Subject: Robot arm for laying mattress cores

Hello,

We build mattress assembly lines and want to buy in a robot arm with its gripper, ready to bolt down. It takes spring cores and foam sheets from one belt, turns them if needed and lays them on a second belt a quarter turn away. Lifting them by hand injures backs and limits our lines. We expect to order 200 a year.

Cores measure up to 2.0 x 1.8 m, are 50 to 200 mm thick and weigh up to 40 kg. They are limp, and air passes straight through many of them. They sometimes cling to the one below, so the arm must be able to lift one edge first. Customers will fit heavier tools later, so we need 245 kg, tool included, at 3.00 m reach, on an ISO 9409-1-160-11-M12 flange. We need one core every 15 s, laid within 3 mm.

Belt tops are 650 mm above a concrete floor. The footprint may be 1.6 x 1.6 m, and the installed mass 2,500 kg without the core. The gripper must pass between guards 2.4 m apart, whichever way it is turned square to them. Our cabinet supplies 400 V servo power, 24 V and RS-485, and the hall has air at 6 bar.

If power or air fails, the arm must stay where it is and keep hold of the core. A fitter must be able to free a jammed joint without the drives. The halls are full of fibre and foam dust, and a core with oil on it is scrap.

We can pay about 75,000 euros for each set, without the cabinet.

We understand that you machine, weld, fold sheet and assemble in house, and have suppliers for castings of all kinds, forgings, mouldings, extrusions, gears, springs, heat treatment, coatings and electronics.

Regards,
Purchasing, line equipment

**Design reasoning**

**Picking up something limp**

The core decides the gripper. Suction fails because air passes through the core. Clamps at the edges let a 2 m sheet sag in the middle. I therefore pierce it from above at many places. Twenty sole plates of 300 x 170 mm cover 1,930 x 1,810 mm. Each carries two heads with four needles, and the two heads pierce outward in opposite directions at 45 degrees, so their side forces cancel and the spread needles lock the core. That makes 160 needles, and a 40 kg core puts 40 x 9.81 / 160 = 2.5 N on each.

The thinnest sheet sets the stroke. At 50 mm of travel the tips stand 29 mm below the soles, which leaves 21 mm of a 50 mm sheet unpierced. When drawn in they lie 6 mm above the soles' underside.

A 16 mm cylinder drives each head with 120 N. It is double-acting, and its valve keeps its state without current. A spring return would drop the core when the air fails.

The price rules out a milled or moulded frame. Ten ribs of 2.5 mm stainless sheet, laser cut and half-lapped, are welded into a grid 94 mm deep. Sawn, tapped aluminium bars hang under it on slotted rails, so the plates can be moved. The needle heads need 8,000 pieces a year, enough to pay for an extrusion die, so I saw them from a profile.

**Carrying 245 kg at three metres**

A four-axis palletising arm would be cheaper, but it keeps its tool level and cannot lift one edge first. I take six axes in series.

With a 200 mm core the wrist centre works at 650 + 200 + 217 + 220 = 1,287 mm above the floor. The shoulder is 780 mm above the arm's foot. Bolted straight to the floor, the arm would reach up by 507 mm, and by 1,007 mm once it lifts a core half a metre, which costs about 200 mm of reach. A 600 mm pedestal puts the shoulder at 1,380 mm, nearly level with the work. It is welded from laser-cut and plasma-cut plate.

Stretched out, the shoulder carries these moments, using my mass estimates:
- load: 2,403 N x 2.62 m = 6,300 N m
- wrist: 140 kg at 2.48 m = 3,400 N m
- elbow and forearm: 325 kg at 1.14 m or more = 3,600 N m
- lower arm: 160 kg at 0.57 m = 900 N m

Together that is at least 14,200 N m, while the reducer I want is rated at 7,000. A counterweight giving 9,000 N m at 0.8 m would weigh 1,150 kg and break the mass limit. I use a spring balancer behind the shoulder instead. Its rod pulls on a 215 mm crank that is at dead centre with the arm upright. Three nested springs press with 16 kN there and 41 kN at 85 degrees, where the lever is 210 mm: 41 x 0.21 = 8.6 kN m. With the gripper level, I estimate that at least 7,000 N m is left for the drive: 11,100 - 23,500 x 0.174 = 7,000, not counting how far the elbow and forearm overhang axis 3. That happens part-way out, at about 40 degrees, where the springs press less. It leaves the reducer no margin, so the middle and inner springs must press harder; the weighed castings must show by how much, and rod, pins and barrel then carry more.

That lack of margin decides the wrist's material. In that pose each kilogram there costs 9.81 x 2.08 = 20 N m at the shoulder, so 5 kg more would ask another 100 N m of the springs. The wrist castings are aluminium A356. Base, frame, lower arm, elbow housing and forearm are ductile iron, which is stiffer for its size. All are sand cast: at 200 a year a pattern pays, a die for such sizes does not, and a weldment would need many plates to form the hollows for cables and oil.

**Six drives from two motors**

Two motor sizes, three of each, keep the variety down. I buy frameless windings, rotors, brakes and resolvers and build them into cast aluminium housings, whose flanges and shaft seals also close the gearboxes. Cycloidal reducers with built-in main bearings carry axes 1, 2, 3 and 6 alone. Taking 85% efficiency, the motors give:

- Axis 1: 30 x 210 x 0.85 = 5,360 N m; the reducer allows 4,900.
- Axis 2: 30 x 290 x 0.85 = 7,400; the reducer allows 7,000.
- Axis 3: 30 x 270 x 0.85 = 6,890; the reducer allows 6,000. With the gripper level, load and wrist need 2,403 x 1.48 + 1,373 x 1.34 = 5,400, which leaves 600 N m for the elbow's own weight, whose moment is still to be worked out.
- Axis 4: 11.4 x 181 x 0.85 = 1,750; I rate it at 1,690.
- Axis 5: 11.4 x 209 x 0.85 = 2,020; the reducer allows 1,690. The whole load at the middle of a thick core, 0.54 m from the axis, needs 1,300.
- Axis 6: 11.4 x 105 x 0.85 = 1,020; the reducer allows 1,000. A centred load needs torque only to speed up.

Speed limits the ratios: axis 2 at 88 degrees/s already turns its motor at 4,250 rpm, and the limit is 4,500. The motors give their rated torque up to 2,400 rpm, which is 50 degrees/s on axis 2; above that it falls off.

Axis 4 needs a hollow forearm for cables, so its motor sits 196 mm to the side and a spur pair follows the reducer. Play there reaches the gripper undiminished. Ordinary thinning of 0.1 mm a gear would give 0.2 / 124 rad, or 2.3 mm at a corner 1.45 m out. I thin these teeth by 0.015 mm, which gives 0.8 arcmin and 0.35 mm. The three gears of axis 5 sit before a 101:1 reducer, so 0.1 mm is harmless there. Two taper roller bearings, 401 mm apart between their inner faces, carry the forearm.

**Lines past the joints**

Motor 1 stands off centre, which leaves a 98 mm tube through axis 1. The motor harness runs on inside the lower arm and the forearm. The gripper's air and bus share the tube through axis 1, then run outside in a conduit, so a worn one is changed without opening a gearbox. A rotary union at the flange keeps them from winding up on axis 6.

**Building and servicing it**

The pedestal is welded and anchored. Reducer 1 is screwed under the frame, the base to the reducer, and the turret goes onto the pedestal. Motor 1, reducer 2, the lower arm and motor 2 follow. The upper arm and wrist are built on benches. The balancer is assembled under a press; a screw in its lid holds the springs while the pins go in, and again when they come out. Harness, gripper and last covers finish the job. Each gearbox has its own filler and drain. Six guarded buttons at the base release the brakes one at a time, from a separate 24 V supply.

**Against the brief**

- 245 kg at 3.00 m: missed with the gripper level. The arm then reaches 2.97 m at best, and 2.93 to 2.95 m when it grips a core on the belt, because axis 2 ends at 85 degrees. Tilting the gripper about 9 degrees brings the flange centre out to 3.00 m. With the wrist straight, the wrist and a load centred on the flange alone ask 2,403 x 1.69 + 1,373 x 1.34 = 5,900 N m of axis 3. A real load's centre lies farther out, which takes that past the rated 6,000 and can take axis 2 past its 7,000, so this pose is for passing through. To reach 3.00 m with the gripper level, the frame must carry the shoulder and the balancer's pivot 80 mm farther forward: 2.93 + 0.08 = 3.01 m. That adds nothing to axes 2 and 3, but it raises the tilting moment on reducer 1 and the anchors, which has yet to be worked out for both.
- Flange: met, ISO 9409-1-160-11-M12.
- Core size and 50 mm sheets: met by geometry; grip on each core type is to be tested.
- Edge-first lifting: met by axes 4 and 5; 5 degrees of tilt raise one edge of a 2 m core by 174 mm.
- 15 s: six arm moves at about 1.5 s leave 6 s for gripping and waiting; to be tested.
- 3 mm: to be tested.
- Footprint: met, 1.40 x 1.40 m.
- Guards: met, 2.11 x 2.01 m over the screw heads.
- Mass: met by estimate, 1,540 + 110 + 560 = 2,210 kg; to be weighed.
- Belt height and quarter turn: met up to 2.93 m out; axis 1 turns 170 degrees each way.
- Supplies: the kinds match. The buyer must confirm 12 A for each large motor and 5 A for each small one, three times that for a second, 24 V at 5 A for the brakes and 1 A for service, and oil-free air.
- Power failure: met for the arm; the brake of axis 2 holds 60 x 290 = 17,400 N m against 7,000 or somewhat more with the gripper level, axis 3 has 16,200 against about 6,000, and axes 4 and 5 have at least 16 x 181 = 2,900 against 1,300. Holding the core without air is to be tested.
- Freeing a joint: the buttons open the brakes while the 24 V service supply is live. Whether a fitter can then push the joint through up to 290:1 isn't shown; if the force proves too high, the motors need a hand drive. Axes 2 to 5 may drop, so the arm must be slung first.
- Dust and oil: gearboxes have lip seals, O-rings, gaskets or sealant. Nothing yet catches a leak from axes 3 to 6, which all stand above the core when the arm works close in, so drip guards must be added at elbow and wrist. The hollows of frame and lower arm are open where the cables pass, and the forearm's two window covers have no gasket, so fibre will reach the cables. Their jackets stand that, and rubber seals would chafe them where the joints move. Through the open base, fibre would also drift into the connector box and settle on its 400 V terminals. Two halves of 10 mm foam therefore close the passage between the two, stuck in with sealant. The upper half goes in once the cables are tied down there, and foam tape wound round the cables, with sealant pressed between them, fills their holes. To be tested.
- Price: not costed; quotes must show whether a set stays within 75,000 euros. Sand castings, two motor sizes, one reducer type for axes 4 and 6, and flat or sawn gripper parts serve it.

Some weak spots stay open. At 85 degrees the outer spring sees about 800 MPa and is 13 mm short of solid, where EN 13906-1 asks at least 0.02 x 4.75 x 306 = 29 mm if it is hot-coiled. It must be redrawn with the other two, and the fatigue life of all three worked out. Near the backward end of axis 3 the conduit bends on an estimated 50 mm, half its usual radius, so that end is for service only until the conduit is rerouted or the joint's range cut. The skirt meets the forearm at about 98 degrees of axis 5, well inside the joint's 130, and a corner turned back, 1.45 m out, meets the elbow before 90. The controller must keep both clear; those limits aren't set yet.

The model that follows still has the weaker springs and the shoulder in its old place. We will not release the arm for production until both are changed, the other open points are settled and the connector box has been tested against dust.

design.py (build123d, millimetres) builds the pieces and their assembly, and ends with product, the parts list, where each made piece names the folder of its shop programs. Its other words: bodies: what moves as one, the first standing still; joins: how the copies of a body hold; joints: a tree, each at 0 in the pose drawn; stops: copies that meet at the end of a range; loops: pins that close a linkage; couples: gears, screws, belts and cables; springs: their two ends; order: each copy with the way it comes from, and how far; show: about six seconds of the product at work; stands: false if it is held, hung or bolted down; mounted: what a wall, door or bench holds; yearly: how many are made in a year; spec: the ratings, loads, sizes and flows of such a product; drives: what moves each axis; tools: tool points with their payload; harnesses: wires and cables with their ends, holds and runs, cut to length. Part 1 of 6:

FILE: design.py
"""Six-axis mattress robot, 245 kg at 3.00 m, on its pedestal, with needle gripper."""
import functools
import math
from collections import defaultdict, namedtuple
from types import SimpleNamespace

from build123d import *


# Each link has x forward, y to the robot's left and z up when the robot stands in its calibration pose.


def along_x(x=0, y=0, z=0, way=1):
    return Plane((x, y, z), x_dir=(0, 1, 0), z_dir=(way, 0, 0))


def along_y(x=0, y=0, z=0, way=1):
    return Plane((x, y, z), x_dir=(1, 0, 0), z_dir=(0, way, 0))


def along_z(x=0, y=0, z=0, way=1):
    return Plane((x, y, z), x_dir=(1, 0, 0), z_dir=(0, 0, way))


def polar(radius, degrees, about=(0, 0)):
    return about[0] + radius * math.cos(math.radians(degrees)), about[1] + radius * math.sin(math.radians(degrees))


def bolt_circle(diameter, count, start=0):
    return [polar(diameter / 2, start + 360 * k / count) for k in range(count)]


def grid(xs, ys):
    return [(x, y) for x in xs for y in ys]


# Holes start on a plane whose normal points out of the metal. Kinds: plain, reamed, tapped (blind), tapped through, tapped fine (through, pitch 1.5), port (an oil way, tapped fine at its mouth).
Holes = namedtuple("Holes", "plane spots d depth kind", defaults=["plain"])
# A seat is a machined round recess with its floor on a plane; "cored" is the opening that the casting already has there.
Seat = namedtuple("Seat", "plane d depth cored fit", defaults=[0, False])
XY, CENTRE, CUT = Plane.XY, [(0, 0)], Mode.SUBTRACT
PITCH = {3: 0.5, 4: 0.7, 5: 0.8, 6: 1, 8: 1.25, 10: 1.5, 12: 1.75, 16: 2, 20: 2.5, 24: 3}
CLEARANCE = {3: 3.4, 4: 4.5, 5: 5.5, 6: 6.6, 8: 9, 10: 11, 12: 13.5, 16: 17.5}
SNUG, SLIP, EASY = 0.05, 0.12, 0.2  # play of a ground pin, of a turned one, and of a large pilot or a greased bush
PILOT, PORT_THREAD = 0.03, 14  # play of an H7/h6 pilot that centres a gear or a bearing; thread in a port
TIGHT, PRESS, DRIVE = 0.012, 0.05, 0.08  # interference of a ball bearing or key, of a hub on a ground shaft, and in a milled or turned seat
UNDERSIZE, LEAD_IN, STOCK, FIXTURE_HOLE = 0.03, 1, 3, 9  # reamer for a pressed dowel, chamfer, machining stock
CORD, GLAND_DEPTH, GLAND_W, GASKET_T, GASKET_GAP = 3, 2.3, 4, 1, 0.8  # O-rings are squeezed 23%, gaskets 20%
FOAM_T, FOAM_GAP = 3, 2  # foam gaskets lie on cast faces, and are squeezed a third
LUG_T, SPOT_FACE = 1.1, 1.5  # of a ring lug; stock under a screw's head

# ---- Axes ----
PEDESTAL_HEIGHT = 600
SHOULDER_X, SHOULDER_Z, LOWER_ARM, ELBOW_OFFSET, FOREARM, WRIST = 350, 780, 1145, 200, 1462.5, 220
POSE = {1: 0, 2: 3, 3: 20, 4: 0, 5: 67, 6: 4}
RANGE = {1: (-170, 170), 2: (-65, 85), 3: (-180, 70), 4: (-300, 300), 5: (-130, 130), 6: (-360, 360)}
SPEED = {1: 100, 2: 88, 3: 90, 4: 140, 5: 110, 6: 180}
OVERRUN, DAMPER = 2, (44, 60, 22)  # cast lugs meet the dampers of axes 2 and 3 so many degrees beyond the controller's limits
STOP_ANGLES = {n: (RANGE[n][1] + OVERRUN, RANGE[n][0] - OVERRUN) for n in (2, 3)}


def zero_hole(plane, depth=10):
    """Each axis is mastered with a pin gauge that enters a pair of these, one in each link, in the calibration pose"""
    return Holes(plane, CENTRE, 6, depth, "reamed")


# ---- Motors: z = 0 on the flange, shaft toward -z
LARGE = SimpleNamespace(
    name="Large", rated=30, peak=90, amps=12, flats=172, flange=180, corner=20, flange_t=16, circle=215, bolt=12, pilot=130, length=300,
    stator=150, gap=104, stack_z=32, stack=115, housing=154, lead_angle=270, core=40, journal=30, bearing=62, bearing_w=16, bearing_name="deep groove ball bearing 6206-2RS, 30 x 62 x 16",
    seal=47, shaft=28, shoulder=44, shaft_len=70, key=(8, 7, 22), brake=138, brake_amps=1, brake_len=55, brake_circle=122, brake_shaft=25, tie=6, tie_circle=166, lid_circle=156, earth_angle=112.5, power="M23")
SMALL = SimpleNamespace(
    name="Small", rated=11.4, peak=34, amps=5, flats=134, flange=134, corner=16, flange_t=14, circle=160, bolt=8, pilot=95, length=186,
    stator=115, gap=72, stack_z=27, stack=70, housing=104, lead_angle=180, core=28, journal=20, bearing=47, bearing_w=14, bearing_name="deep groove ball bearing 6204-2RS, 20 x 47 x 14",
    seal=35, shaft=18, shoulder=30, shaft_len=49, key=(6, 6, 16), brake=100, brake_amps=0.6, brake_len=38, brake_circle=88, brake_shaft=19, tie=5, tie_circle=129, lid_circle=121, earth_angle=22.5, power="M12 power")
PILOT_LEN, FRONT_BEARING_Z, SPIGOT, SHIELD_T, COVER_FOOT, DRAFT = 7, 8, 5, 16, 10, 1.1
RESOLVER_D, RESOLVER_LEN, RESOLVER_BORE, RESOLVER_FLANGE, RESOLVER_CIRCLE = 37, 16, 12, 56, 47
WAVE_GAP, RECESS, LID_T, LEAD_HOLE = 3, 2, 6, 16  # room for the wave washer; recess that centres the brake on the shield, and the resolver on the brake
SOCKETS = {"M23": (20, 26, 26), "M12 power": (16, 19, 14), "M12 12": (16, 19, 14)}  # rear thread x 1.5, body, height
for m in (LARGE, SMALL):
    m.cover_z, m.cover_top = m.housing + SHIELD_T, m.length - LID_T - GASKET_GAP
    m.brake_z = m.cover_z - RECESS
    m.resolver_z = m.brake_z + m.brake_len
    m.rear_bearing_z = m.housing - SPIGOT
    m.rear_flats = round(m.flats - 2 * (m.housing - m.flange_t) * math.tan(math.radians(DRAFT)))
    m.lead_r = (m.stator + m.gap) // 4 - 1
    m.bolts, m.ties, m.brake_bolts = bolt_circle(m.circle, 4, 45), bolt_circle(m.tie_circle, 4, 22.5), bolt_circle(m.brake_circle, 3)
    m.key_z, m.brake_key_z = -m.shaft_len + m.key[2] / 2 + 2, m.brake_z + 13
    m.lid_screws, m.earth = bolt_circle(m.lid_circle, 4, 67.5), along_z(*polar(m.brake / 2 - 6, m.earth_angle), m.cover_top - 8)
LARGE.lead_way, LARGE.brake_leads, LARGE.resolver_leads = [(2, -62, 230), (-8, -46, 262), (-36, -13, 270)], (-24, 34), 150
SMALL.lead_way, SMALL.brake_leads, SMALL.resolver_leads = [(-45, -2, 156), (-36, -16, 172), (-14, -31, 169)], (30, -26), 30
LARGE.thermistor_way, SMALL.thermistor_way = [(-5, -62, 226), (-18, -44, 240), (-42, -14, 236)], [(-45, 5, 156), (-36, 18, 172), (-14, 31, 169)]
COVER_FLAT = Plane((-LARGE.rear_flats / 2, 0, LARGE.cover_z - 2), x_dir=(0, -1, 0), z_dir=(-math.cos(math.radians(DRAFT)), 0, math.sin(math.radians(DRAFT))))
LARGE.sockets = [COVER_FLAT.shift_origin(COVER_FLAT.from_local_coords((0, height))) for height in (101, 67)]
SMALL.sockets = [along_z(0, y, SMALL.length) for y in (-30, 30)]

# ---- Cycloidal reducers, made to the robot maker's order: z = 0 on the mounting face, +z into the housing
def reducer(name, ratio, rated, peak, flange, flange_t, body, length, out, carrier, case_bolts, out_bolts, motor, gap, kg):
    return SimpleNamespace(**locals())


# bolts: circle, count, thread; out: mounting face to output face; gap: mounting face to motor flange
REDUCER_1 = reducer("Reducer 1", 35, 4900, 12250, 470, 25, 400, 52, 60, 340, (437, 24, 12), (260, 12, 16), LARGE, 128, 92)
REDUCER_2 = reducer("Reducer 2", 290, 7000, 17500, 390, 25, 325, 62, 60, 280, (360, 24, 12), (190, 16, 16), LARGE, 95, 78)
REDUCER_3 = reducer("Reducer 3", 270, 6000, 15000, 350, 25, 290, 62, 60, 240, (322, 24, 12), (165, 16, 16), LARGE, 95, 62)
REDUCER_5 = reducer("Reducer 5", 101, 1690, 3400, 240, 16, 200, 40, -48, 160, (221, 12, 8), (124, 12, 10), SMALL, None, 16)
COMPACT = reducer("Compact reducer", 105, 1000, 2000, 196, 16, 156, 30, 42, 130, (177, 8, 8), (76, 8, 12), SMALL, 52, 11)  # axes 4 and 6
CENTRE_GEAR_RATIO, MOTOR_1_RADIUS, MOTOR_1_ANGLE = 6, 170, 125

# ---- Pedestal ----
FOOT_PLATE, FOOT_PLATE_T, ANCHOR_SPAN = 1400, 25, 1280
TOP_PLATE, TOP_PLATE_T, SIDE_T, SIDE_LEAN, SIDE_TOP, SIDE_HOLE = 780, 40, 12, 20, 740, 240
SIDE_LEN = (PEDESTAL_HEIGHT - FOOT_PLATE_T - TOP_PLATE_T - SIDE_T * math.sin(math.radians(SIDE_LEAN))) / math.cos(math.radians(SIDE_LEAN))
SIDE_BOTTOM = SIDE_TOP + 2 * SIDE_LEN * math.sin(math.radians(SIDE_LEAN))
BASE_BOLTS = bolt_circle(800, 4, 37.5) + bolt_circle(800, 4, 52.5)
GUIDE_PINS = bolt_circle(800, 2, 45)
TOP_PLATE_HOLES = [Holes(along_z(z=TOP_PLATE_T), BASE_BOLTS, 24, TOP_PLATE_T, "tapped through"), Holes(along_z(z=TOP_PLATE_T), GUIDE_PINS, 12 - UNDERSIZE, 20, "reamed")]

# ---- Base ----
BASE_FRONT, BASE_REAR, BASE_HALF, PAD_D, PAD_HEIGHT, FOOT_TOP, BASE_DECK, BASE_SEAT, BASE_CEILING = 377, -627, 360, 156, 30, 68, 165, 240, 212
TAIL_HALF, TAIL_TOP, TAIL_MID, PANEL_Z, PANEL_T, PANEL_HEIGHT = 205, 205, -497, 115, 2, 156
SIDE_PANEL, REAR_PANEL, SIDE_OPENING, REAR_OPENING, OPENING_HEIGHT = 228, 386, 184, 330, 132
SIDE_PANEL_SCREWS, REAR_PANEL_SCREWS = grid((-104, 104), (-52, 52)), grid((-178, 178), (-52, 52))
TUBE_D, TUBE_BORE, TUBE_TOP, TUBE_SCREWS = 110, 98, 420, bolt_circle(136, 3)
DRAIN_R, DRAIN_ANGLE, DRAIN_Z, DRAIN_D = 95, 15, 226, 10  # the oil of axis 1 leaves through the reducer's carrier and the base
BASE_EARTH, ZERO_1 = along_x(-345, -60, 165, -1), (-276, -10)
BLANKED_PORT = along_x(215, 20, 170)
BASE_SEATS = {
    "+Z": [Seat(along_z(z=BASE_SEAT), REDUCER_1.carrier, 5, 104, True), Seat(along_z(z=BASE_CEILING - 4), TUBE_D, 32, 104, True), *[Seat(along_z(*p, FOOT_TOP), 48, 4) for p in BASE_BOLTS]],
    "-Z": [*[Seat(along_z(*p, 0, -1), PAD_D + 4, STOCK) for p in bolt_circle(790, 4, 45)], Seat(along_z(z=BASE_CEILING, way=-1), 300, STOCK, 104), Seat(along_z(z=BASE_CEILING + GLAND_DEPTH, way=-1), TUBE_D + 2 * GLAND_W, GLAND_DEPTH, 104)]}
BASE_HOLES = [Holes(along_z(z=FOOT_TOP), BASE_BOLTS, 25, FOOT_TOP), Holes(along_z(way=-1), [(x, -y) for x, y in GUIDE_PINS], 12.5, 22),
              Holes(along_z(z=BASE_SEAT), bolt_circle(*REDUCER_1.out_bolts[:2]), 17.5, BASE_SEAT - BASE_CEILING),
              Holes(along_z(z=BASE_CEILING, way=-1), TUBE_SCREWS, 6, 12, "tapped"),
              *[Holes(along_y(TAIL_MID, s * TAIL_HALF, PANEL_Z, s), SIDE_PANEL_SCREWS, 6, 15, "tapped through") for s in (1, -1)],
              Holes(along_x(BASE_REAR, 0, PANEL_Z, -1), REAR_PANEL_SCREWS, 6, 15, "tapped through"), Holes(BASE_EARTH, CENTRE, 6, 12, "tapped"), zero_hole(along_z(*ZERO_1, 250)),
              Holes(along_z(z=BASE_SEAT), [polar(DRAIN_R, DRAIN_ANGLE)], DRAIN_D, BASE_SEAT - DRAIN_Z), Holes(BLANKED_PORT, CENTRE, 20, 42, "port")]
BASE_FIXTURE = [Holes(along_z(z=FOOT_TOP + 4), grid((-358, 358), (-230, 230)) + grid((-215, 215), (-342, 342)), FIXTURE_HOLE, FOOT_TOP + 6 - PAD_HEIGHT)]

# ---- Balancer: z along the rod, from the pivot ----
PIVOT_X, PIVOT_Y, PIVOT_Z, CRANK = -349, -194, 655, 215
CRANK_PIN = polar(CRANK, 180 + math.degrees(math.atan2(SHOULDER_Z - PIVOT_Z, SHOULDER_X - PIVOT_X)))  # dead centre with the arm upright
BARREL_R, BARREL_WALL, BARREL_REAR, BARREL_FRONT, TRUNNION_FACE, LID_R = 172, 16, -190, 375, 190, 186
NOSE_Z, NOSE_R, NOSE_FLOOR, NOSE_RIBS = 258, 88, 353, 8
ROD_D, ROD_LEN, ROD_TO_EYE, BUSH_D, BUSH_LEN, PISTON_T, EAR_T, EAR_R = 50, 577, 85, 55, 25, 16, 40, 46
# Three nested springs press with 16 kN when the arm is upright and 41 kN at 85 degrees, where their wire, shot-peened 54SiCr6, sees 800 MPa. Each is centred on a step at both ends, at least 4 mm clear of the next; their ends are ground.
SPRINGS = {"Outer spring": (26, 306, 4.75, 582), "Middle spring": (24, 242, 6.75, 568), "Inner spring": (18, 186, 10, 655)}  # wire, outside, active coils, free length
SPRING_STEP, SPRING_PILOTS, ROD_TAIL, ROD_SCREW = 8, (252, 192, 148), -47, 24
SPRING_SEATS = [(2 * (BARREL_R - BARREL_WALL), 250), (246, 296), (190, 338)]  # bore and floor of each step in the nose
EAR_BEARING, CLEVIS, CLEVIS_BORE = (35, 72, 28), (-241, -216, -172, -147), 42
LID_SCREWS, GUIDE_SCREWS, PIVOT_SCREWS = bolt_circle(344, 8, 22.5), bolt_circle(104, 4, 45), bolt_circle(76, 4, 45)
BARREL_SEATS = {up: [Seat(along_y(y=s * TRUNNION_FACE, way=s), 112, STOCK), Seat(along_y(y=s * (TRUNNION_FACE - BUSH_LEN), way=s), BUSH_D, BUSH_LEN, 0, True)] for up, s in (("+Y", 1), ("-Y", -1))}
BARREL_HOLES = [Holes(along_z(z=BARREL_REAR, way=-1), LID_SCREWS, 10, 17, "tapped"), Holes(along_z(z=BARREL_FRONT), GUIDE_SCREWS, 8, 14, "tapped"),
                Holes(along_x(BARREL_R, 0, -140), CENTRE, 6, BARREL_WALL + 2)]  # vent

# ---- Frame ----
FRAME_Z, FRAME_R, NECK_R, FRAME_DECK, OIL_CEILING, CHEEK_Y, CHEEK_R, EAR_W = 300, 253, 250, 408, 388, -65, 198, 40
STOP_X, STOP_D, STOP_TIP, STOP_SEAT = 294, 45, 206, 421
MOTOR_1 = Plane((*polar(MOTOR_1_RADIUS, MOTOR_1_ANGLE), FRAME_Z + REDUCER_1.gap), x_dir=(*polar(1, MOTOR_1_ANGLE + 90), 0), z_dir=(0, 0, 1))
MOTOR_2 = along_y(SHOULDER_X, CHEEK_Y + REDUCER_2.gap, SHOULDER_Z)
EAR_FACES = [along_y(PIVOT_X, PIVOT_Y + s * (TRUNNION_FACE + 4 + EAR_W), PIVOT_Z, s) for s in (1, -1)]
CHEEK_FACE = along_y(SHOULDER_X, CHEEK_Y, SHOULDER_Z, -1)
SEAT_DEPTH = 14  # the piloting length of a reducer's bore; behind it the casting is relieved
STOP_BLOCK, STOP_RADII, STOP_Y, STOP_TURN = 16, (204, 252), (-70, -12), -119  # a horn behind the lower arm's hub swings over the cheek between two lugs
ZERO_2 = Plane(Rot(0, STOP_TURN, 0) * Pos(0, -22, STOP_RADII[1]))


def sealed_seats(face, d, depth, cored):
    """A pilot's bore, with the gland for an O-ring round its mouth."""
    return [Seat(face.offset(-GLAND_DEPTH), d + 2 * GLAND_W, GLAND_DEPTH, cored), Seat(face.offset(-depth), d, depth - GLAND_DEPTH, cored, True)]


def motor_seats(face, m, passage):
    return sealed_seats(face, m.pilot, PILOT_LEN + 1, passage)


def reducer_seats(face, r, rim, stock=STOCK):
    return [Seat(face, rim, stock, r.body - 2 * STOCK), *sealed_seats(face, r.body, SEAT_DEPTH + 1, r.body - 2 * STOCK)]


def case_holes(face, r):
    """The M8 screws, most of which go into cast aluminium, get three diameters of thread."""
    return Holes(face, bolt_circle(*r.case_bolts[:2], 180 / r.case_bolts[1]), r.case_bolts[2], {8: 26, 12: 24}[r.case_bolts[2]], "tapped")


FRAME_SEATS = {
    "-Z": [*reducer_seats(along_z(z=FRAME_Z, way=-1), REDUCER_1, 2 * FRAME_R + 4), Seat(along_z(STOP_X, 0, STOP_SEAT, -1), 32, STOCK), Seat(along_z(STOP_X, 0, STOP_SEAT, -1), STOP_D, 50, STOP_D - 2 * STOCK, True)],
    "+Z": [*motor_seats(MOTOR_1, LARGE, 56), Seat(along_z(z=FRAME_DECK - 12), 130, 12, 116, True)],
    "-Y": [*reducer_seats(CHEEK_FACE, REDUCER_2, 2 * CHEEK_R + 4), Seat(EAR_FACES[1], 104, STOCK, 44), Seat(EAR_FACES[1].offset(-EAR_W - 1), ROD_D, EAR_W + 1, 44, True)],
    "+Y": [Seat(MOTOR_2, 244, STOCK, 56), *motor_seats(MOTOR_2, LARGE, 56), Seat(EAR_FACES[0], 104, STOCK, 44), Seat(EAR_FACES[0].offset(-EAR_W - 1), ROD_D, EAR_W + 1, 44, True)]}
FRAME_HOLES = [case_holes(along_z(z=FRAME_Z, way=-1), REDUCER_1), case_holes(CHEEK_FACE, REDUCER_2), Holes(along_z(STOP_X, 0, STOP_SEAT, -1), CENTRE, 12, 20, "tapped"),
               *[Holes(face, LARGE.bolts, 12, 18, "tapped") for face in (MOTOR_1, MOTOR_2)], *[Holes(face, PIVOT_SCREWS, 8, 16, "tapped") for face in EAR_FACES],
               zero_hole(along_z(*ZERO_1, 392), 32), zero_hole(Plane(Pos(SHOULDER_X, 0, SHOULDER_Z) * ZERO_2.offset(CHEEK_R - STOP_RADII[1]).location))]

# ---- Lower arm: origin on axis 2. Rows: z, rear, front, right, left, corner ----
ARM_RIGHT, HUB_SEAT, HEAD_SEAT, ARM_WALL, HUB_WALL = -322, CHEEK_Y - REDUCER_2.out, -170, 17, 25
ARM_ROWS = [(0, -178, 178, ARM_RIGHT, -128, 40), (140, -162, 162, ARM_RIGHT, -126, 44), (215, -148, 148, ARM_RIGHT, -100, 48), (340, -130, 130, ARM_RIGHT, -52, 52),
            (560, -120, 120, ARM_RIGHT, -66, 50), (700, -117, 117, ARM_RIGHT, -92, 46), (830, -117, 117, ARM_RIGHT, -156, 36), (960, -124, 124, ARM_RIGHT, -172, 38), (LOWER_ARM, -140, 140, ARM_RIGHT, -173, 30)]
ARM_MOUTH, HEAD_MOUTH, ARM_WINDOWS, ARM_WINDOW = 270, 216, (540, 760), (96, 66)
ARM_BEAD = [(300, 134, -128), (380, 127, -138), (560, 120, -161), (700, 117, -179), (845, 117, -198), (960, 124, -214), (1100, 136, -227)]  # z, x, y of the bead up the front
ARM_SEATS = {"+Y": [Seat(along_y(y=HUB_SEAT), REDUCER_2.carrier, 5, 110, True), Seat(along_y(0, HEAD_SEAT, LOWER_ARM), REDUCER_3.carrier, 5, 90, True)],
             "-Y": [Seat(along_y(y=HUB_SEAT - HUB_WALL, way=-1), 222, STOCK, 110), Seat(along_y(0, HEAD_SEAT - HUB_WALL, LOWER_ARM, -1), 194, STOCK, 90),
                    Seat(along_y(CRANK_PIN[0], CLEVIS[3] + 1, CRANK_PIN[1], -1), CLEVIS_BORE, CLEVIS[3] + 1 - CLEVIS[0], CLEVIS_BORE - 2 * STOCK, True)]}
ZERO_3 = 195
ARM_HOLES = [Holes(seat.plane, bolt_circle(*r.out_bolts[:2]), 17.5, HUB_WALL) for seat, r in zip(ARM_SEATS["+Y"], (REDUCER_2, REDUCER_3))]
ARM_HOLES += [zero_hole(ZERO_2, 50), zero_hole(along_y(0, HEAD_SEAT, LOWER_ARM - ZERO_3))]

# ---- Elbow housing and forearm: origin on axis 4, above axis 3 ----
ELBOW_Y, ELBOW_FRONT, ELBOW_REAR, DRUM_R = HEAD_SEAT + REDUCER_3.out, 340, -182, 180
ELBOW_FACE, MOTOR_3 = along_y(0, ELBOW_Y, -ELBOW_OFFSET, -1), along_y(0, ELBOW_Y + REDUCER_3.gap, -ELBOW_OFFSET)
MODULE_4, WHEEL_4, PINION_4, GEAR_4_X, GEAR_4_W = 4, 62, 36, -138, 42
MOTOR_4_Y, REDUCER_4_X = MODULE_4 * (WHEEL_4 + PINION_4) / 2, -100
MOTOR_4, REDUCER_4_FACE = along_x(REDUCER_4_X + COMPACT.gap, MOTOR_4_Y), along_x(REDUCER_4_X, MOTOR_4_Y, way=-1)
GEAR_CASE, GEAR_CASE_RIM, GEAR_COVER_DEPTH = [(0, 0, 154), (MOTOR_4_Y, 0, 126)], 21, 44
GEAR_CASE_SCREWS = [polar(143, a) for a in (90, 135, 180, 225, 270)] + [polar(115, a, (MOTOR_4_Y, 0)) for a in (-75, -25, 25, 75)]
GEAR_CASE_DOWELS = [polar(143, 157.5), polar(115, 0, (MOTOR_4_Y, 0))]  # they centre the rear seal
FRONT_BEARING, REAR_BEARING, FRONT_BEARING_X = (140, 190, 32), (100, 140, 25), 288  # taper roller bearings 32928 and 32920
FRONT_SEAL, REAR_SEAL = (170, 200, 15), (80, 100, 10)
FOREARM_R, FOREARM_BORE, FOREARM_END, FOREARM_TAIL, FLANGE_R = 84, 64, 745, -228, 112
SPLINE_MODULE, SPLINE_TEETH, SPLINE_LEN, WHEEL_PILOT = 1.5, 63, 20, 7  # the wheel's involute spline bears 25 MPa at 3400 N m
FLANGE_SCREWS, WINDOW_X, WINDOW, WINDOW_Y, WINDOW_SCREWS = bolt_circle(198, 12, 15), 470, (156, 96), 93, grid((-68, 68), (-14, 14))
ELBOW_SEATS = {
    "-Y": reducer_seats(ELBOW_FACE, REDUCER_3, 2 * DRUM_R + 2),
    "+Y": motor_seats(MOTOR_3, LARGE, 56),
    "-X": [*reducer_seats(REDUCER_4_FACE, COMPACT, COMPACT.flange + 4, 8), Seat(along_x(GEAR_4_X + REAR_BEARING[2], way=-1), REAR_BEARING[1] - DRIVE, 21, 126, True)],
    "+X": [Seat(along_x(ELBOW_FRONT), 244, STOCK, 184), Seat(along_x(ELBOW_FRONT - FRONT_SEAL[2]), FRONT_SEAL[1], FRONT_SEAL[2], 184, True), Seat(along_x(FRONT_BEARING_X), FRONT_BEARING[1] - DRIVE, 37, 176, True), *motor_seats(MOTOR_4, SMALL, 44)]}
ELBOW_HOLES = [case_holes(ELBOW_FACE, REDUCER_3), case_holes(REDUCER_4_FACE, COMPACT), Holes(MOTOR_3, LARGE.bolts, 12, 18, "tapped"), Holes(MOTOR_4, SMALL.bolts, 8, 13, "tapped"),
               Holes(along_x(ELBOW_REAR, way=-1), GEAR_CASE_SCREWS, 8, 16, "tapped"), Holes(along_x(ELBOW_REAR, way=-1), GEAR_CASE_DOWELS, 8 - UNDERSIZE, 12, "reamed"),
               zero_hole(along_y(0, ELBOW_Y + 2, -ELBOW_OFFSET - ZERO_3, -1), 21), zero_hole(along_y(332, 118), 8), Holes(along_z(z=118), grid((277,), (-150, 70)), 12, 20, "tapped")]
FOREARM_HOLES = [Holes(along_x(FOREARM_END), FLANGE_SCREWS, 13.5, 22), *[Holes(along_y(WINDOW_X, s * WINDOW_Y, way=s), WINDOW_SCREWS, 5, 10, "tapped") for s in (1, -1)], zero_hole(along_y(351, 106))]

# ---- Wrist: origin at the wrist centre ----
MODULE_5, PINION_5, IDLER_5, WHEEL_5, GEAR_5_Y, GEAR_5_W = 2.5, 30, 86, 62, -160, 20
IDLER_X = -MODULE_5 * (IDLER_5 + WHEEL_5) / 2
MOTOR_5_X = IDLER_X - MODULE_5 * (IDLER_5 + PINION_5) / 2
WRIST_REAR, FORK_GAP, THROAT_X, RIGHT_FACE, LEFT_FACE, MOTOR_ROOM = FOREARM_END - FOREARM, 104, -240, -157, 160, 150
RIGHT_PRONG, LEFT_PRONG = [(MOTOR_5_X, 0, 102), (IDLER_X, 0, 138), (0, 0, 145)], [(MOTOR_5_X, 0, 114), (0, 0, 130)]
RIGHT_SCREWS = ([polar(134, a) for a in (-90, -67.5, -45, -22.5, 0, 22.5, 45, 67.5, 90)] + [polar(91, a, (MOTOR_5_X, 0)) for a in (105, 155, 205, 255)]
                + [(x, s * z) for x, z in ((-62, 131), (-124, 129), (-186, 127), (-270, 109)) for s in (1, -1)])
LEFT_SCREWS = [polar(120, a) for a in (-90, 0, 90)] + [polar(104, a, (MOTOR_5_X, 0)) for a in (90, 180, 270)]
MOTOR_5, REDUCER_5_FACE = along_y(MOTOR_5_X, -130), along_y(y=-140, way=-1)
SUPPORT_BEARING, SUPPORT_Y, TRUNNION_SEAT, TRUNNION_BORE, TRUNNION_SCREWS = (80, 125, 22), 110, 94, 44, bolt_circle(62, 4, 45)  # ball bearing 6016
TRUNNION_PILOT, TRUNNION_BOSS, INSERT = 78, 100, (14, 16)  # steel inserts, thread and length, take the screws of reducer 5
IDLER_BEARING, PINION_WAY = (25, 52, 15), 86  # motor 5 comes out with its pinion
WRIST_SEATS = {
    "-Y": [Seat(REDUCER_5_FACE, REDUCER_5.flange + 2, 17, 194), *sealed_seats(REDUCER_5_FACE, REDUCER_5.body, SEAT_DEPTH + 1, 194), Seat(along_y(IDLER_X, RIGHT_FACE + 8, way=-1), 25, 8, 0, True)],
    "+Y": [Seat(along_y(y=SUPPORT_Y), SUPPORT_BEARING[1] - TIGHT, SUPPORT_BEARING[2], 114, True), *motor_seats(MOTOR_5, SMALL, PINION_WAY)],
    "-X": [Seat(along_x(WRIST_REAR, way=-1), 2 * FLANGE_R + 4, STOCK, 136), Seat(along_x(WRIST_REAR + 7, way=-1), 156, 7, 136, True)]}
WRIST_HOLES = [case_holes(REDUCER_5_FACE, REDUCER_5), Holes(MOTOR_5, SMALL.bolts, 8, 13, "tapped"), Holes(along_y(y=RIGHT_FACE, way=-1), RIGHT_SCREWS, 8, 15, "tapped"),
               Holes(along_y(IDLER_X, RIGHT_FACE + 8, way=-1), CENTRE, 10, 18, "tapped"), Holes(along_y(y=LEFT_FACE), LEFT_SCREWS, 6, 13, "tapped"), Holes(along_x(WRIST_REAR, way=-1), FLANGE_SCREWS, 12, 21, "tapped"),
               zero_hole(along_z(0, 135, 130))]
DISC_D, DISC_T, DISC_CIRCLE, DISC_RECESS, DISC_THREAD = 200, 30, 160, 100, 18  # ISO 9409-1-160-11-M12
REDUCER_6_X = WRIST - DISC_T - COMPACT.out
MOTOR_6, TILT_REAR, HOOD_LEN, HOOD_SCREWS = along_x(REDUCER_6_X - COMPACT.gap, way=-1), -70, 88, grid((-76, 84), (-78, 78))
TILT_SEATS = {"+X": reducer_seats(along_x(REDUCER_6_X), COMPACT, 204), "-X": motor_seats(MOTOR_6, SMALL, 44),
              "-Y": [Seat(along_y(y=-92, way=-1), REDUCER_5.carrier, 4, 70, True)], "+Y": [Seat(along_y(y=TRUNNION_BOSS), 120, STOCK, TRUNNION_BORE), Seat(along_y(y=TRUNNION_SEAT), TRUNNION_PILOT, TRUNNION_BOSS - TRUNNION_SEAT, TRUNNION_BORE, True)]}
TILT_HOLES = [case_holes(along_x(REDUCER_6_X), COMPACT), Holes(MOTOR_6, SMALL.bolts, 8, 13, "tapped"), Holes(along_y(y=-92, way=-1), bolt_circle(*REDUCER_5.out_bolts[:2], 15), INSERT[0], 28, "tapped fine"),
              Holes(along_y(y=TRUNNION_SEAT), TRUNNION_SCREWS, 8, 19, "tapped through"), Holes(along_x(TILT_REAR, way=-1), HOOD_SCREWS, 5, 13, "tapped"), zero_hole(along_z(0, 40, 90), 8), zero_hole(along_y(135, 100), 8)]

# ---- Gripper: origin on the tool flange, z up ----
GRIPPER_X, GRIPPER_Y, SKIRT_TOP, SKIRT_HEIGHT, SHEET_T = 2100, 2000, -10, 200, 2.5
SLOT, SLOT_PITCH, SLOT_ROWS, SLOT_ANGLE = (42, 13), 44, (26, 66, 106), -45
# Air and bus cross axis 6 in a rotary union between flange and adapter
UNION_T, UNION_WAIST, SLEEVE_D, SLEEVE_Z, SLEEVE_FLAT, UNION_PORT, TORQUE_T, TORQUE_SCREWS = 75, 186, 236, (24, 70), 104, 16, 6, grid((60,), (-22, 22))
ADAPTER_T, ADAPTER_D, ADAPTER_SCREWS, HUB_T, HUB_PLATE = 25, 300, bolt_circle(260, 8, 22.5), 6, (460, 510)
HUB_BORE, HUB_SPIGOT, HUB_DOWELS = 200, 5, bolt_circle(260, 1)  # the spigot centres the hub, and one dowel clocks it
# From the top down: welded trusses, slotted rails under them, tapped beams that are set along the slots, and plates and links screwed under the beams
RIB_TOP, SKIRT_Z, RIB_FLANGE, BEAM_T, LINK_T = -UNION_T - ADAPTER_T - HUB_T, SKIRT_TOP - SKIRT_HEIGHT, 32, 10, 4
RIB_Z = SKIRT_Z + 10
BEAM_Z = RIB_Z - SHEET_T - BEAM_T
LONG_RIBS_Y, CROSS_RIBS_X = (-520, -240, 240, 520), (-1015, -615, -215, 215, 615, 1015)
HOLE_PITCH, BEAM_W, MAIN_RAIL_W, SLOT_SIDE, SLOT_TRAVEL = 40, 20, 30, 20, 60
BEAM_HOLES_X = range(CROSS_RIBS_X[3] + SLOT_SIDE, CROSS_RIBS_X[5], HOLE_PITCH)
SLOTS_X = [x + math.copysign(SLOT_SIDE, x) * (1 if abs(x) < CROSS_RIBS_X[5] else -1) for x in CROSS_RIBS_X]
PLATES_X, PLATES_Y, PLATE, BEAM_SPAN, PLATE_WINDOW = (-815, -415, 415, 815), [410 * k for k in range(-2, 3)], (300, 170), 140, (60, 130, -52, 52)
PLATE_SCREWS = grid([k * HOLE_PITCH for k in (-3.5, -2.5, 2.5, 3.5)], (-BEAM_SPAN / 2, BEAM_SPAN / 2))
MAIN_RAILS_Y, LINK_SPAN, LINK_W, LINKS_X, LINKS_Y, TIE_BEAMS_Y = (255, 975), 3 * HOLE_PITCH, 24, (335, 495, 735, 895), (195, 605), (135, 545, 665)
HUB_RAIL_X, CENTRE_PLATE, BRACE_SCREWS, TRAY_W, TRAY_SCREWS = 195, 130, (36, 66), 240, grid((-75, 75), MAIN_RAILS_Y)
NEEDLE_ANGLE, NEEDLE_STROKE, NEEDLE_D, NEEDLE_LEN, NEEDLE_SEAT, NEEDLES_Y = 45, 50, 2, 69, 9, (-16, -8, 8, 16)
HEAD_W, HEAD_AT, HEAD_FOOT, HEAD_SCREWS = 44, (-92, 30), 10, [(42, 0), (62, 0)]  # two heads on each plate pierce against each other
BAR, BAR_U, GUIDE_U, LUG_U = 12, 63, (1, 11), (85, 102)  # along the needles, from the top of the plate

# ---- Brackets, dampers and plugs, and the bosses that carry them ----
Mount = namedtuple("Mount", "plane spots d pad height through", defaults=[0])
# A bracket: half its foot, screw holes, height of the clamps, span of its head, x of the clamps, thickness, bend radius, y of the web, width of the head
Bracket = namedtuple("Bracket", "half screws height head clamps t radius web strip", defaults=[4, 8, 24, 44])
HOSE_SCREWS, FOOT_Y, CLAMP_HEIGHT, HOSE_D, ELBOW_TOP, BRIDGE_D = [(-22, 0), (22, 0)], -16, 36, 43, 134, 16
CABLE_BRACKET = Bracket(14, CENTRE, 50, (-14, 14), ())
FRAME_BRACKET = Bracket(38, HOSE_SCREWS, 120, (-38, 38), (0,))
ARM_BRACKET = Bracket(38, HOSE_SCREWS, 48, (-38, 60), (36,))
# Two flat stays on the right ear lead the hose round the balancer: thickness, outline, and each clamp's x, y and turn
Stay = namedtuple("Stay", "t corners clamps")
HOOP = Stay(10, [(-40, -20, 10), (125, -22, 220), (286, 134, 220), (290, 296, 10), (250, 296, 10), (246, 152, 180), (108, 22, 180), (-40, 20, 10)], {"hoop": (270, 273, -90)})
CARRIER = Stay(10, [(-42, -22, 10), (215, -16, 300), (370, 44, 300), (516, 128, 10), (490, 158, 10), (352, 76, 260), (205, 26, 260), (-42, 36, 10)], {"ear": (178, 7, 0), "carrier": (487, 130, 42)})
RAIL_Y, RAIL_TOP, RAIL_W, RAIL_ENDS, RAIL_LIP, RAIL_CLAMP_X, OUTRIGGER_X = 50, 223, 76, (-236, 195), 18, 94, -196  # the channel over the elbow
OUTRIGGER = Bracket(38, HOSE_SCREWS, 36, (-160, 38), (-139,), t=6, radius=9, web=120, strip=32)  # carries the channel's rear clamp
PLUG_THREAD, PLUG_LEN, RIGHT_COVER_DEPTH = 16, 10, 35
COVER_PLUGS = Mount(along_z(z=RIGHT_COVER_DEPTH + 3), [(-262, 55), (-108, -4)], PLUG_THREAD, 28, 13, 13)
WRIST_MOUNT = Mount(along_z(-366, -60, 34), HOSE_SCREWS, 8, 30, 23)  # on the left cover
COVER_MOUNT = Mount(along_z(0, -61, GEAR_COVER_DEPTH + 4), CENTRE, 8, 0, 0)


def radial(radius, degrees, y, about=(0, 0)):
    """A plane on a drum about y, with its normal pointing outward."""
    (x, z), (dx, dz) = polar(radius, degrees, about), polar(1, degrees)
    return Plane((x, y, z), x_dir=(0, 1, 0), z_dir=(dx, 0, dz))


def drum_plug(radius, degrees, y, about, through, height=12):
    """An oil plug in the end face of a gearbox that lies along y."""
    x, z = polar(radius, degrees, about)
    return Mount(along_y(x, y, z), CENTRE, PLUG_THREAD, 28, height, through)


# Each gearbox is filled and vented at its highest plug and drained at its lowest; those of axes 1 to 3 have a level plug between
MOUNTS = {
    "base": {"plug 1": Mount(Plane((*polar(210, DRAIN_ANGLE), DRAIN_Z), x_dir=(0, 0, 1), z_dir=(*polar(1, DRAIN_ANGLE), 0)), CENTRE, PLUG_THREAD, 28, 10, 216 - DRAIN_R)},
    "frame": {"hose": Mount(Plane((140, 18, 790), x_dir=(0, 0, 1), z_dir=(-1, 0, 0)), HOSE_SCREWS, 8, 32, 24),
              "carrier": Mount(along_y(-250, -434, 545, -1), HOSE_SCREWS, 8, 32, 20),
              "hoop": Mount(Plane((-432, -408, PIVOT_Z), x_dir=(0, 0, 1), z_dir=(-1, 0, 0)), HOSE_SCREWS, 8, 26, 16),
              "right tie": Mount(Plane((150, -128, 420), x_dir=(0, -1, 0), z_dir=(0, 0, 1)), CENTRE, 8, 44, 24),
              "left tie": Mount(Plane((250, 166, 610), x_dir=(0, 0, -1), z_dir=(0, 1, 0)), CENTRE, 8, 40, 36),
              "plug 1": Mount(Plane((*polar(257, 75), 335), x_dir=(0, 0, 1), z_dir=(*polar(1, 75), 0)), CENTRE, PLUG_THREAD, 32, 17, 57),
              "plug 2": drum_plug(152, 84, 125, (SHOULDER_X, SHOULDER_Z), 125, 96),
              **{f"plug {k}": Mount(along_z(*spot), CENTRE, PLUG_THREAD, 30, 18, 42) for k, spot in ((3, (50, -165, FRAME_DECK)), (4, (40, 120, 420)))},
              "plug 5": drum_plug(152, 12, 125, (SHOULDER_X, SHOULDER_Z), 125, 96), "plug 6": drum_plug(156, -90, 156, (SHOULDER_X, SHOULDER_Z), 156, 126)},
    "lower arm": {"hose": Mount(Plane((0, -328, 872), x_dir=(0, 0, 1), z_dir=(0, -1, 0)), HOSE_SCREWS, 8, 36, 26),
                  **{f"damper {k}": Mount(Plane(Rot(0, STOP_TURN, 0) * Plane((side * STOP_BLOCK, sum(STOP_Y) / 2, sum(STOP_RADII) / 2), x_dir=(0, 0, 1), z_dir=(side, 0, 0)).location), CENTRE, 8, 0, 0) for k, side in ((1, 1), (2, -1))},
                  "damper 3": Mount(along_x(124, -196, 807), CENTRE, 8, 56, 26), "damper 4": Mount(along_x(-220, -179, 851, -1), CENTRE, 8, 0, 0)},
    "elbow": {"front posts": Mount(along_z(150, RAIL_Y, ELBOW_TOP + 3), HOSE_SCREWS, 8, 32, 10), "rear post": Mount(along_z(-125, RAIL_Y, 182), CENTRE, 8, 32, 24),
              "top tie": Mount(Plane((52, 36, ELBOW_TOP + 4), x_dir=(0, 1, 0), z_dir=(0, 0, 1)), CENTRE, 8, 28, 10),
              "side tie": Mount(Plane((-92, 328, 0), x_dir=(0, 0, 1), z_dir=(0, 1, 0)), CENTRE, 8, 36, 20),
              "plug 1": Mount(radial(184, -90, -68, (0, -ELBOW_OFFSET)), CENTRE, PLUG_THREAD, 30, 16, 39),
              **{f"plug {k}": Mount(along_x(MOTOR_4.origin.X - 4, 112, z), CENTRE, PLUG_THREAD, 0, 0, 57) for k, z in ((2, 90), (3, -90))},
              **{f"plug {k}": drum_plug(132, angle, -15, (0, -ELBOW_OFFSET), 31) for k, angle in ((4, 28), (5, 175))},
              "plug 6": Mount(along_z(-78, MOTOR_4_Y - 2, 131), CENTRE, PLUG_THREAD, 28, 16, 53), "plug 7": Mount(along_x(MOTOR_4.origin.X - 4, MOTOR_4_Y, -77), CENTRE, PLUG_THREAD, 0, 0, 29)},
    "tilt": {**{f"plug {k}": Mount(along_z(130, 0, side * 101, side), CENTRE, PLUG_THREAD, 29, 8, 24) for k, side in ((1, 1), (2, -1))},
             "torque arm": Mount(along_z(z=SLEEVE_FLAT), TORQUE_SCREWS, 8, 24, 18)}}


def stop_face(damper):
    """Where a damper's tip ends its travel, in the frame (dampers 1 and 2) or the elbow housing (3 and 4); the normal points into the lug."""
    tip = MOUNTS["lower arm"][f"damper {damper}"].plane.offset(DAMPER[2]).location
    if damper < 3:
        return Plane(Pos(SHOULDER_X, 0, SHOULDER_Z) * Rot(0, STOP_ANGLES[2][damper - 1], 0) * tip)
    return Plane(Pos(0, 0, -ELBOW_OFFSET) * Rot(0, -STOP_ANGLES[3][damper - 3], 0) * Pos(0, 0, -LOWER_ARM) * tip)


# Bars cast across the hollows, with horns to which the harness is tied
HORN_D, HORN_LEN = 12, 40
BRIDGES = {"base": [(along_y(-315, 0, 64, -1), 320, (0, -62))], "frame": [(along_y(151, 78, 480, -1), 150, (30,))],
           "lower arm": [(Plane((0, y, z), x_dir=(0, 0, 1), z_dir=(1, 0, 0)), length, (0,)) for y, z, length in ((-236, 295, 252), (-242, 875, 214))],
           "wrist": [(along_z(-520, 10), 176, (0,)), (along_y(-126, 138, -15, -1), 44, (-10,))]}
# Two foam halves close the passage between base and connector box, beside the horns' ties. Foam tape round the two bundles of cables, with sealant pressed between the cables, fills their holes
PASSAGE, SEAL_X, SEAL_T, SEAL_SPLIT, BASE_BUNDLES, TAPE_T = (-150, 150, PAD_HEIGHT + 12, 140), -334, 10, 85, (35, 16), 4

# ======== Features ========

def rounded(corners):
    """Each corner as one point, or as start, middle and end of its fillet; a fillet takes less than half of each side."""
    points, bends = [Vector(*c[:2]) for c in corners], []
    for k, (point, corner) in enumerate(zip(points, corners)):
        back, on = points[k - 1] - point, points[(k + 1) % len(points)] - point
        if len(corner) < 3 or not corner[2]:
            bends.append([point])
            continue
        half = math.radians(back.get_angle(on)) / 2
        reach = min(corner[2] / math.tan(half), 0.49 * back.length, 0.49 * on.length)
        back, on = back.normalized(), on.normalized()
        bends.append([point + back * reach, point + (back + on).normalized() * reach * (1 - math.sin(half)) / math.cos(half), point + on * reach])
    return bends


def outline(corners, plane=XY):
    """A closed sketch through corners (x, y) or (x, y, fillet radius)."""
    with BuildSketch(plane) as sketch:
        with BuildLine():
            bends = rounded(corners)
            for bend, following in zip(bends, bends[1:] + bends[:1]):
                if len(bend) == 3:
                    ThreePointArc(*bend)
                if (following[0] - bend[-1]).length > 1e-6:
                    Line(bend[-1], following[0])
        make_face()
    return sketch.sketch


def box(x0, x1, y0, y1, radius=0):
    return [(x0, y0, radius), (x1, y0, radius), (x1, y1, radius), (x0, y1, radius)]


def square(side, radius=0):
    return box(-side / 2, side / 2, -side / 2, side / 2, radius)


def octagon(flats, radius=10):
    return [(*p, radius) for p in bolt_circle(flats / math.cos(math.pi / 8), 8, 22.5)]


def belt_points(circles, inset=0):
    """Where a belt round circles that stand in a row on the x axis meets and leaves each of them, on its upper side."""
    runs = []
    for (xa, _, ra), (xb, _, rb) in zip(circles, circles[1:]):
        angle = 90 + math.degrees(math.asin((rb - ra) / (xb - xa)))
        runs += [polar(ra - inset, angle, (xa, 0)), polar(rb - inset, angle, (xb, 0))]
    return runs


def belt(circles, plane=XY, inset=0):
    points = belt_points(circles, inset)
    with BuildSketch(plane) as sketch:
        with BuildLine():
            for side in (1, -1):
                run = [(x, side * y) for x, y in points]
                for k, (a, b) in enumerate(zip(run, run[1:])):
                    RadiusArc(a, b, side * (circles[(k + 1) // 2][2] - inset)) if k % 2 else Line(a, b)
            for (x, y), (centre, _, radius), way in ((points[0], circles[0], -1), (points[-1], circles[-1], 1)):
                ThreePointArc((x, y), (centre + way * (radius - inset), 0), (x, -y))
        make_face()
    return sketch.sketch


def oval(length, width, plane=XY, angle=0):
    with BuildSketch(plane) as sketch:
        SlotOverall(length, width, rotation=angle)
    return sketch.sketch


def slab(plane, corners, z0, z1, mode=Mode.ADD, taper=0, edge=0):
    """An outline extruded from z0 to z1 along the plane's normal; edge rounds both rims."""
    with BuildPart(mode=Mode.PRIVATE) as feature:
        extrude(outline(corners, plane.offset(z0)), z1 - z0)
        if taper:
            draft([face for face in feature.faces() if abs(face.normal_at().dot(plane.z_dir)) < 0.5], plane.offset(z0), taper)
        if edge:
            ends = feature.faces().sort_by(Axis(plane.origin, plane.z_dir))
            fillet(ends[0].edges() + ends[-1].edges(), edge)
    add(feature.part, mode=mode)


def rod(plane, d, z0, z1, mode=Mode.ADD, spots=CENTRE):
    with BuildSketch(plane.offset(z0)) as sketch:
        with Locations(*spots):
            Circle(d / 2)
    extrude(sketch.sketch, z1 - z0, mode=mode)


def turned(plane, profile, mode=Mode.ADD):
    """A profile of (radius, z) or (radius, z, fillet) revolved about the plane's normal."""
    return revolve(outline(profile, Plane(plane.origin, x_dir=plane.x_dir, z_dir=-plane.y_dir)), Axis(plane.origin, plane.z_dir), mode=mode)


def stepped(*steps, chamfer=0.5, bore=False, reliefs=()):
    """The flank of a shaft or bore from z0, d, z1, d, z2 ...; each outer corner is chamfered, but not where a thread meets its relief."""
    zs, radii, side, points = steps[::2], [d / 2 for d in steps[1::2]], -1 if bore else 1, []
    for k, r in enumerate(radii):
        for z, other, way in ((zs[k], radii[k - 1] if k else None, 1), (zs[k + 1], radii[k + 1] if k + 1 < len(radii) else None, -1)):
            size = chamfer if other is None else min(chamfer, side * (r - other) / 2) * ((2 * r, 2 * other) not in reliefs)
            points += [(r - side * size, z), (r, z + way * size)][::way] if size > 0 else [(r, z)]
    return points


def lathe_section(outer, inner=None):
    return outer + (inner[::-1] if inner else [(0, outer[-1][1]), (0, outer[0][1])])


def drilled_depth(holes):
    """How deep the drill's full diameter goes."""
    return holes.depth + {"tapped": 2 * PITCH.get(holes.d, 0), "reamed": 0.5}.get(holes.kind, 0)


def drill(*sets):
    tools = []
    for holes in sets:
        r, deep, full = holes.d / 2, drilled_depth(holes), PORT_THREAD if holes.kind == "port" else holes.depth
        core = {"tapped": round(holes.d - PITCH.get(holes.d, 0), 1) / 2, "reamed": r - 0.1, "port": r - 0.75}.get(holes.kind)
        floor = [(core, -full), (core, -deep), (0, -deep - 0.6 * core)] if core else [(0, -deep)]
        tool = turned(XY, [(0, 0.5), (r, 0.5), (r, -full), *floor], Mode.PRIVATE)
        tools += [holes.plane.location * Pos(*spot) * tool for spot in holes.spots]
    if tools:
        add(tools, mode=CUT)


def bore(seats):
    tools = []
    for seat in [seat for side in seats.values() for seat in side]:
        r, top = seat.d / 2, seat.depth
        mouth = [(r, top - LEAD_IN), (r + LEAD_IN + 0.5, top + 0.5)] if seat.fit else [(r, top + 0.5)]
        tools.append(turned(seat.plane, [(0, 0), (r, 0), *mouth, (0, top + 0.5)], Mode.PRIVATE))
    add(tools, mode=CUT)


def even(rows, count):
    """Rows at even steps, on curves that pass through the given ones without overshoot."""
    steps = [math.hypot(b[0] - a[0], max(abs(v - u) for u, v in zip(a[1:5], b[1:5]))) for a, b in zip(rows, rows[1:])]
    rates = [[(v - u) / h for u, v in zip(a, b)] for a, b, h in zip(rows, rows[1:], steps)]
    slopes = [rates[0], *([2 * p * q / (p + q) if p * q > 0 else 0 for p, q in zip(a, b)] for a, b in zip(rates, rates[1:])), rates[-1]]
    for i in range(count):
        run, k = i * sum(steps) / (count - 1), 0
        while k < len(steps) - 1 and run > steps[k]:
            run, k = run - steps[k], k + 1
        t, h = run / steps[k], steps[k]
        yield [(1 + 2 * t) * (1 - t) ** 2 * a + t * (1 - t) ** 2 * h * p + t * t * (3 - 2 * t) * b + t * t * (t - 1) * h * q for a, b, p, q in zip(rows[k], rows[k + 1], slopes[k], slopes[k + 1])]


def bevelled(x0, x1, y0, y1, c):
    return [(x, y, 0.6 * c) for x, y in ((x0 + c, y0), (x1 - c, y0), (x1, y0 + c), (x1, y1 - c), (x1 - c, y1), (x0 + c, y1), (x0, y1 - c), (x0, y0 + c))]


def lofted(plane, rows, wall=0, shape=box, count=14, mode=Mode.ADD):
    """A smooth body along the plane's normal through rows (z, x0, x1, y0, y1, corner); with a wall, the room inside it."""
    loft([outline(shape(x0 + wall, x1 - wall, y0 + wall, y1 - wall, c - 0.6 * wall), plane.offset(z)).face() for z, x0, x1, y0, y1, c in even(rows, count)], mode=mode)


def flowing(plane, rows, wall=0, count=14, seam=180):
    """A body without edges through rows (z, x0, x1, y0, y1, squareness): 2 is an ellipse, 6 a well-rounded box."""
    sections = []
    for z, x0, x1, y0, y1, n in even(rows, count):
        spots = [(c / k, s / k) for c, s in bolt_circle(2, 24, seam) for k in [(abs(c) ** n + abs(s) ** n) ** (1 / n)]]
        with BuildSketch(plane.offset(z)) as section:
            with BuildLine():
                add(Edge.make_spline([Vector((x0 + x1) / 2 + ((x1 - x0) / 2 - wall) * c, (y0 + y1) / 2 + ((y1 - y0) / 2 - wall) * s) for c, s in spots], periodic=True, parameters=list(range(len(spots) + 1))))
            make_face()
        sections.append(section.sketch.face())
    return loft(sections, mode=Mode.PRIVATE)


def blend(builder, shape, radius):
    """Adds a shape, and rounds the line where it meets the skin."""
    add(shape)
    fillet(builder.edges(Select.NEW), radius)


def gear_room(face, r, depth, passage, mode=CUT):
    """The cored room behind a reducer's face: a land with stock for the pilot, a relief, and the way for the motor's shaft."""
    land, relief = r.body / 2 - STOCK, r.body / 2 + 2
    turned(face, [(0, 10), (land, 10), (land, -SEAT_DEPTH), (relief, -SEAT_DEPTH), (relief, -depth, 3), (passage / 2, -depth), (passage / 2, -r.gap - 10), (0, -r.gap - 10)], mode)

def teeth(module, count, backlash, addendum=1):
    """Involute spur teeth, 20 degrees, with a tooth on +x."""
    pitch = module * count / 2
    base, tip, root = pitch * math.cos(math.radians(20)), pitch + addendum * module, pitch - 1.25 * module
    involute = lambda r: math.degrees(math.tan(a := math.acos(min(base / r, 1))) - a)
    half = lambda r: math.degrees((math.pi * module / 2 - backlash) / (2 * pitch)) + involute(pitch) - involute(r)
    radii = [root + (tip - root) * k / 4 for k in range(5)]
    with BuildSketch() as sketch:
        with BuildLine():
            for middle in [360 * k / count for k in range(count)]:
                for side in (-1, 1):
                    Spline(*[polar(r, middle + side * half(r)) for r in radii])
                RadiusArc(polar(tip, middle - half(tip)), polar(tip, middle + half(tip)), -tip)
                RadiusArc(polar(root, middle + half(root)), polar(root, middle + 360 / count - half(root)), -root)
        make_face()
    return sketch.sketch


def keyway(bore_d, key, z0, z1):
    """DIN 6885 keyway in a hub, toward +x."""
    slab(XY, box(0, keyway_top(bore_d, key), -(key[0] + TIGHT) / 2, (key[0] + TIGHT) / 2), z0, z1, CUT)


def key_floor(shaft_d, key):
    return shaft_d / 2 - key[1] / 2 - 0.5


def keyway_top(bore_d, key):
    return key_floor(bore_d, key) + key[1] + 0.3


def keyseat(shaft_d, key, z):
    extrude(oval(key[2], key[0], along_x(key_floor(shaft_d, key), 0, z), 90), key[1], mode=CUT)


# ======== Cast links ========

def pads(mounts, edge=2):
    """Cast bosses for brackets, dampers and plugs."""
    add([turned(mount.plane.shift_origin(mount.plane.from_local_coords(spot)), [(0, 0), (mount.pad / 2, 0, edge), (mount.pad / 2 + min(mount.height / 8, 4), -mount.height), (0, -mount.height)], Mode.PRIVATE)
         for mount in mounts for spot in mount.spots * bool(mount.pad)])


def tie_bridges(link, mode=Mode.ADD):
    for plane, length, horns in BRIDGES[link]:
        rod(plane, BRIDGE_D, -length / 2, length / 2, mode)
        for z in horns:
            rod(Plane(plane.offset(z).origin, z_dir=plane.x_dir), HORN_D, -HORN_LEN, 0, mode)


def mount_holes(mounts):
    """Only the oil holes go through."""
    return [Holes(mount.plane, mount.spots, mount.d, *((mount.through, "port" if mount.through > 2 * PORT_THREAD else "tapped fine") if mount.through else (1.5 * mount.d + 3, "tapped"))) for mount in mounts]


def panel_opening(length):
    return box(-length / 2, length / 2, -OPENING_HEIGHT / 2, OPENING_HEIGHT / 2, 12)


@functools.cache
def base_casting():
    with BuildPart() as room:
        turned(XY, [(0, 20), (415, 20), (412, 70, 10), (335, BASE_DECK - 20, 20), (282, BASE_DECK - 20, 10), (276, 168, 10), (182, 168, 16), (178, BASE_CEILING - STOCK, 12), (52, BASE_CEILING - STOCK), (52, 260), (0, 260)])
        slab(XY, box(-306, 306, -296, 296), 20, 260, Mode.INTERSECT)
        for angle in range(45, 360, 90):
            slab(XY.rotated((0, 0, angle)), box(328, 520, -116, 116, 50), 20, 220, CUT)
        slab(along_x(), [(-72, 60, 20), (72, 60, 20), (140, 200), (-140, 200)], 196, 400, CUT)
        slab(along_x(), box(15 - TAIL_HALF, TAIL_HALF - 15, PAD_HEIGHT + 12, TAIL_TOP - 15, 8), BASE_REAR + 15, -345)
        slab(along_x(), box(*PASSAGE, 12), -350, -200)
        slab(along_x(z=PANEL_Z), panel_opening(REAR_OPENING), BASE_REAR - 5, BASE_REAR + 20)
        slab(along_y(TAIL_MID, 0, PANEL_Z), panel_opening(SIDE_OPENING), -TAIL_HALF - 5, TAIL_HALF + 5)
    with BuildPart() as base:
        turned(XY, [(0, PAD_HEIGHT), (440, PAD_HEIGHT), (437, 80, 8), (345, BASE_DECK, 12), (303, BASE_DECK, 4), (300, 190, 6), (208, 190, 10), (203, BASE_SEAT + 5, 4), (0, BASE_SEAT + 5)])
        slab(XY, box(-333, 333, -323, 323), PAD_HEIGHT, 260, Mode.INTERSECT, taper=2)
        for angle in range(45, 360, 90):  # room for the socket at each foot
            slab(XY.rotated((0, 0, angle)), box(357, 520, -88, 88, 30), FOOT_TOP, 220, CUT, taper=-4)
        for sx, sy in grid((1, -1), (1, -1)):
            foot = [(170, 170, 0), (330, 170, 0), (BASE_FRONT, 215, 15), (BASE_FRONT, BASE_HALF - 22, 10), (BASE_FRONT - 22, BASE_HALF, 10), (215, BASE_HALF, 15), (170, 318, 0)]
            slab(XY, [(sx * x, sy * y, r) for x, y, r in foot], PAD_HEIGHT, FOOT_TOP + 4, taper=2)
        for angle in range(45, 360, 90):  # pads, cored from below
            turned(along_z(*polar(395, angle)), [(0, -STOCK), (PAD_D / 2 - 3, -STOCK), (PAD_D / 2, PAD_HEIGHT), (0, PAD_HEIGHT)])
            for inner in (342, 418):
                slab(XY.rotated((0, 0, angle)), box(inner, inner + 33, -42, 42, 14), -STOCK, 42, CUT, taper=2)
        for angle in [side * a for a in range(30, 136, 15) for side in (1, -1)]:  # lugs for extra stops
            slab(XY.rotated((0, 0, angle)), box(250, 328, -15, 15, 6), BASE_DECK - 5, 201, taper=4)
        slab(XY, box(-330, -262, -22, 22, 8), 180, 250, taper=2)  # the fixed stop of axis 1
        slab(along_x(), [(-58, 80, 20), (58, 80, 20), (125, 215), (-125, 215)], 215, 400, CUT)
        slab(along_x(), box(-TAIL_HALF, TAIL_HALF, PAD_HEIGHT, TAIL_TOP, 6), BASE_REAR, -325)
        slab(along_x(), box(-TAIL_HALF, TAIL_HALF, PAD_HEIGHT, BASE_DECK + 18, 6), -325, -215)
        pads([*MOUNTS["base"].values(), Mount(along_x(221, 50, 116), CENTRE, 0, 26, 8)])
        add(room.part, mode=CUT)
        tie_bridges("base")
    return base.part


def make_base():
    with BuildPart() as base:
        add(base_casting())
        bore(BASE_SEATS)
        drill(*BASE_HOLES, *BASE_FIXTURE, *mount_holes(MOUNTS["base"].values()))
    return base.part


# One skin runs from the flange over the oil room and up the column; the struts grow out of it and end in the balancer's ears.
COLUMN_ROWS = [*[(z, -NECK_R, NECK_R, -NECK_R, NECK_R, 2) for z in (FRAME_Z - STOCK, 328)], (362, -230, 275, -250, 244, 2.05), (385, -205, 350, -242, 222, 2.3), (405, -135, 405, -225, 188, 2.8),
               (415, 10, 416, -215, 176, 3.2), (440, 85, 430, -195, 168, 3.7), (490, 100, 442, -160, 165, 4), (570, 108, 462, -122, 162, 4), (650, 135, 498, -105, 140, 4), (720, 180, 505, -85, 100, 4), (780, 215, 485, -60, 50, 4)]
STRUT_SIDE = [(-160, 300), (-198, 425, 150), *[(*polar(140, angle, (PIVOT_X + 8, PIVOT_Z)), 85) for angle in (180, 77)], (-200, 565, 250), (50, 372, 60), (50, 300)]
STRUT_FRONT = [(-110, 318), (-290, 350, 110), (-427, 500, 120), (-427, 800), (-389, 800), (-389, 535, 120), (-262, 408, 150), (-110, 398)]
LEFT_STRUT = Plane((PIVOT_X, EAR_FACES[0].origin.Y - 1, PIVOT_Z), x_dir=(math.cos(math.radians(58)), 0, -math.sin(math.radians(58))), z_dir=(0, -1, 0))
HOLLOW_ROWS = [(411, 110, 380, -160, 152), (450, 110, 412, -165, 146), (570, 128, 442, -102, 142), (650, 155, 478, -85, 120), (720, 200, 485, -65, 80)]
SADDLE_X = (-280, -120, 30, 160, 265, 340, 412, 462)  # the saddle under the lower arm: its heights there, for each y
SADDLE_ROWS = {-270: (335, 335, 340, 368, 415, 465, 524, 606), -205: (380, 380, 381, 394, 424, 466, 524, 606), -145: (406, 406, 406, 412, 432, 468, 524, 606), -82: (420, 420, 420, 422, 438, 470, 524, 606)}
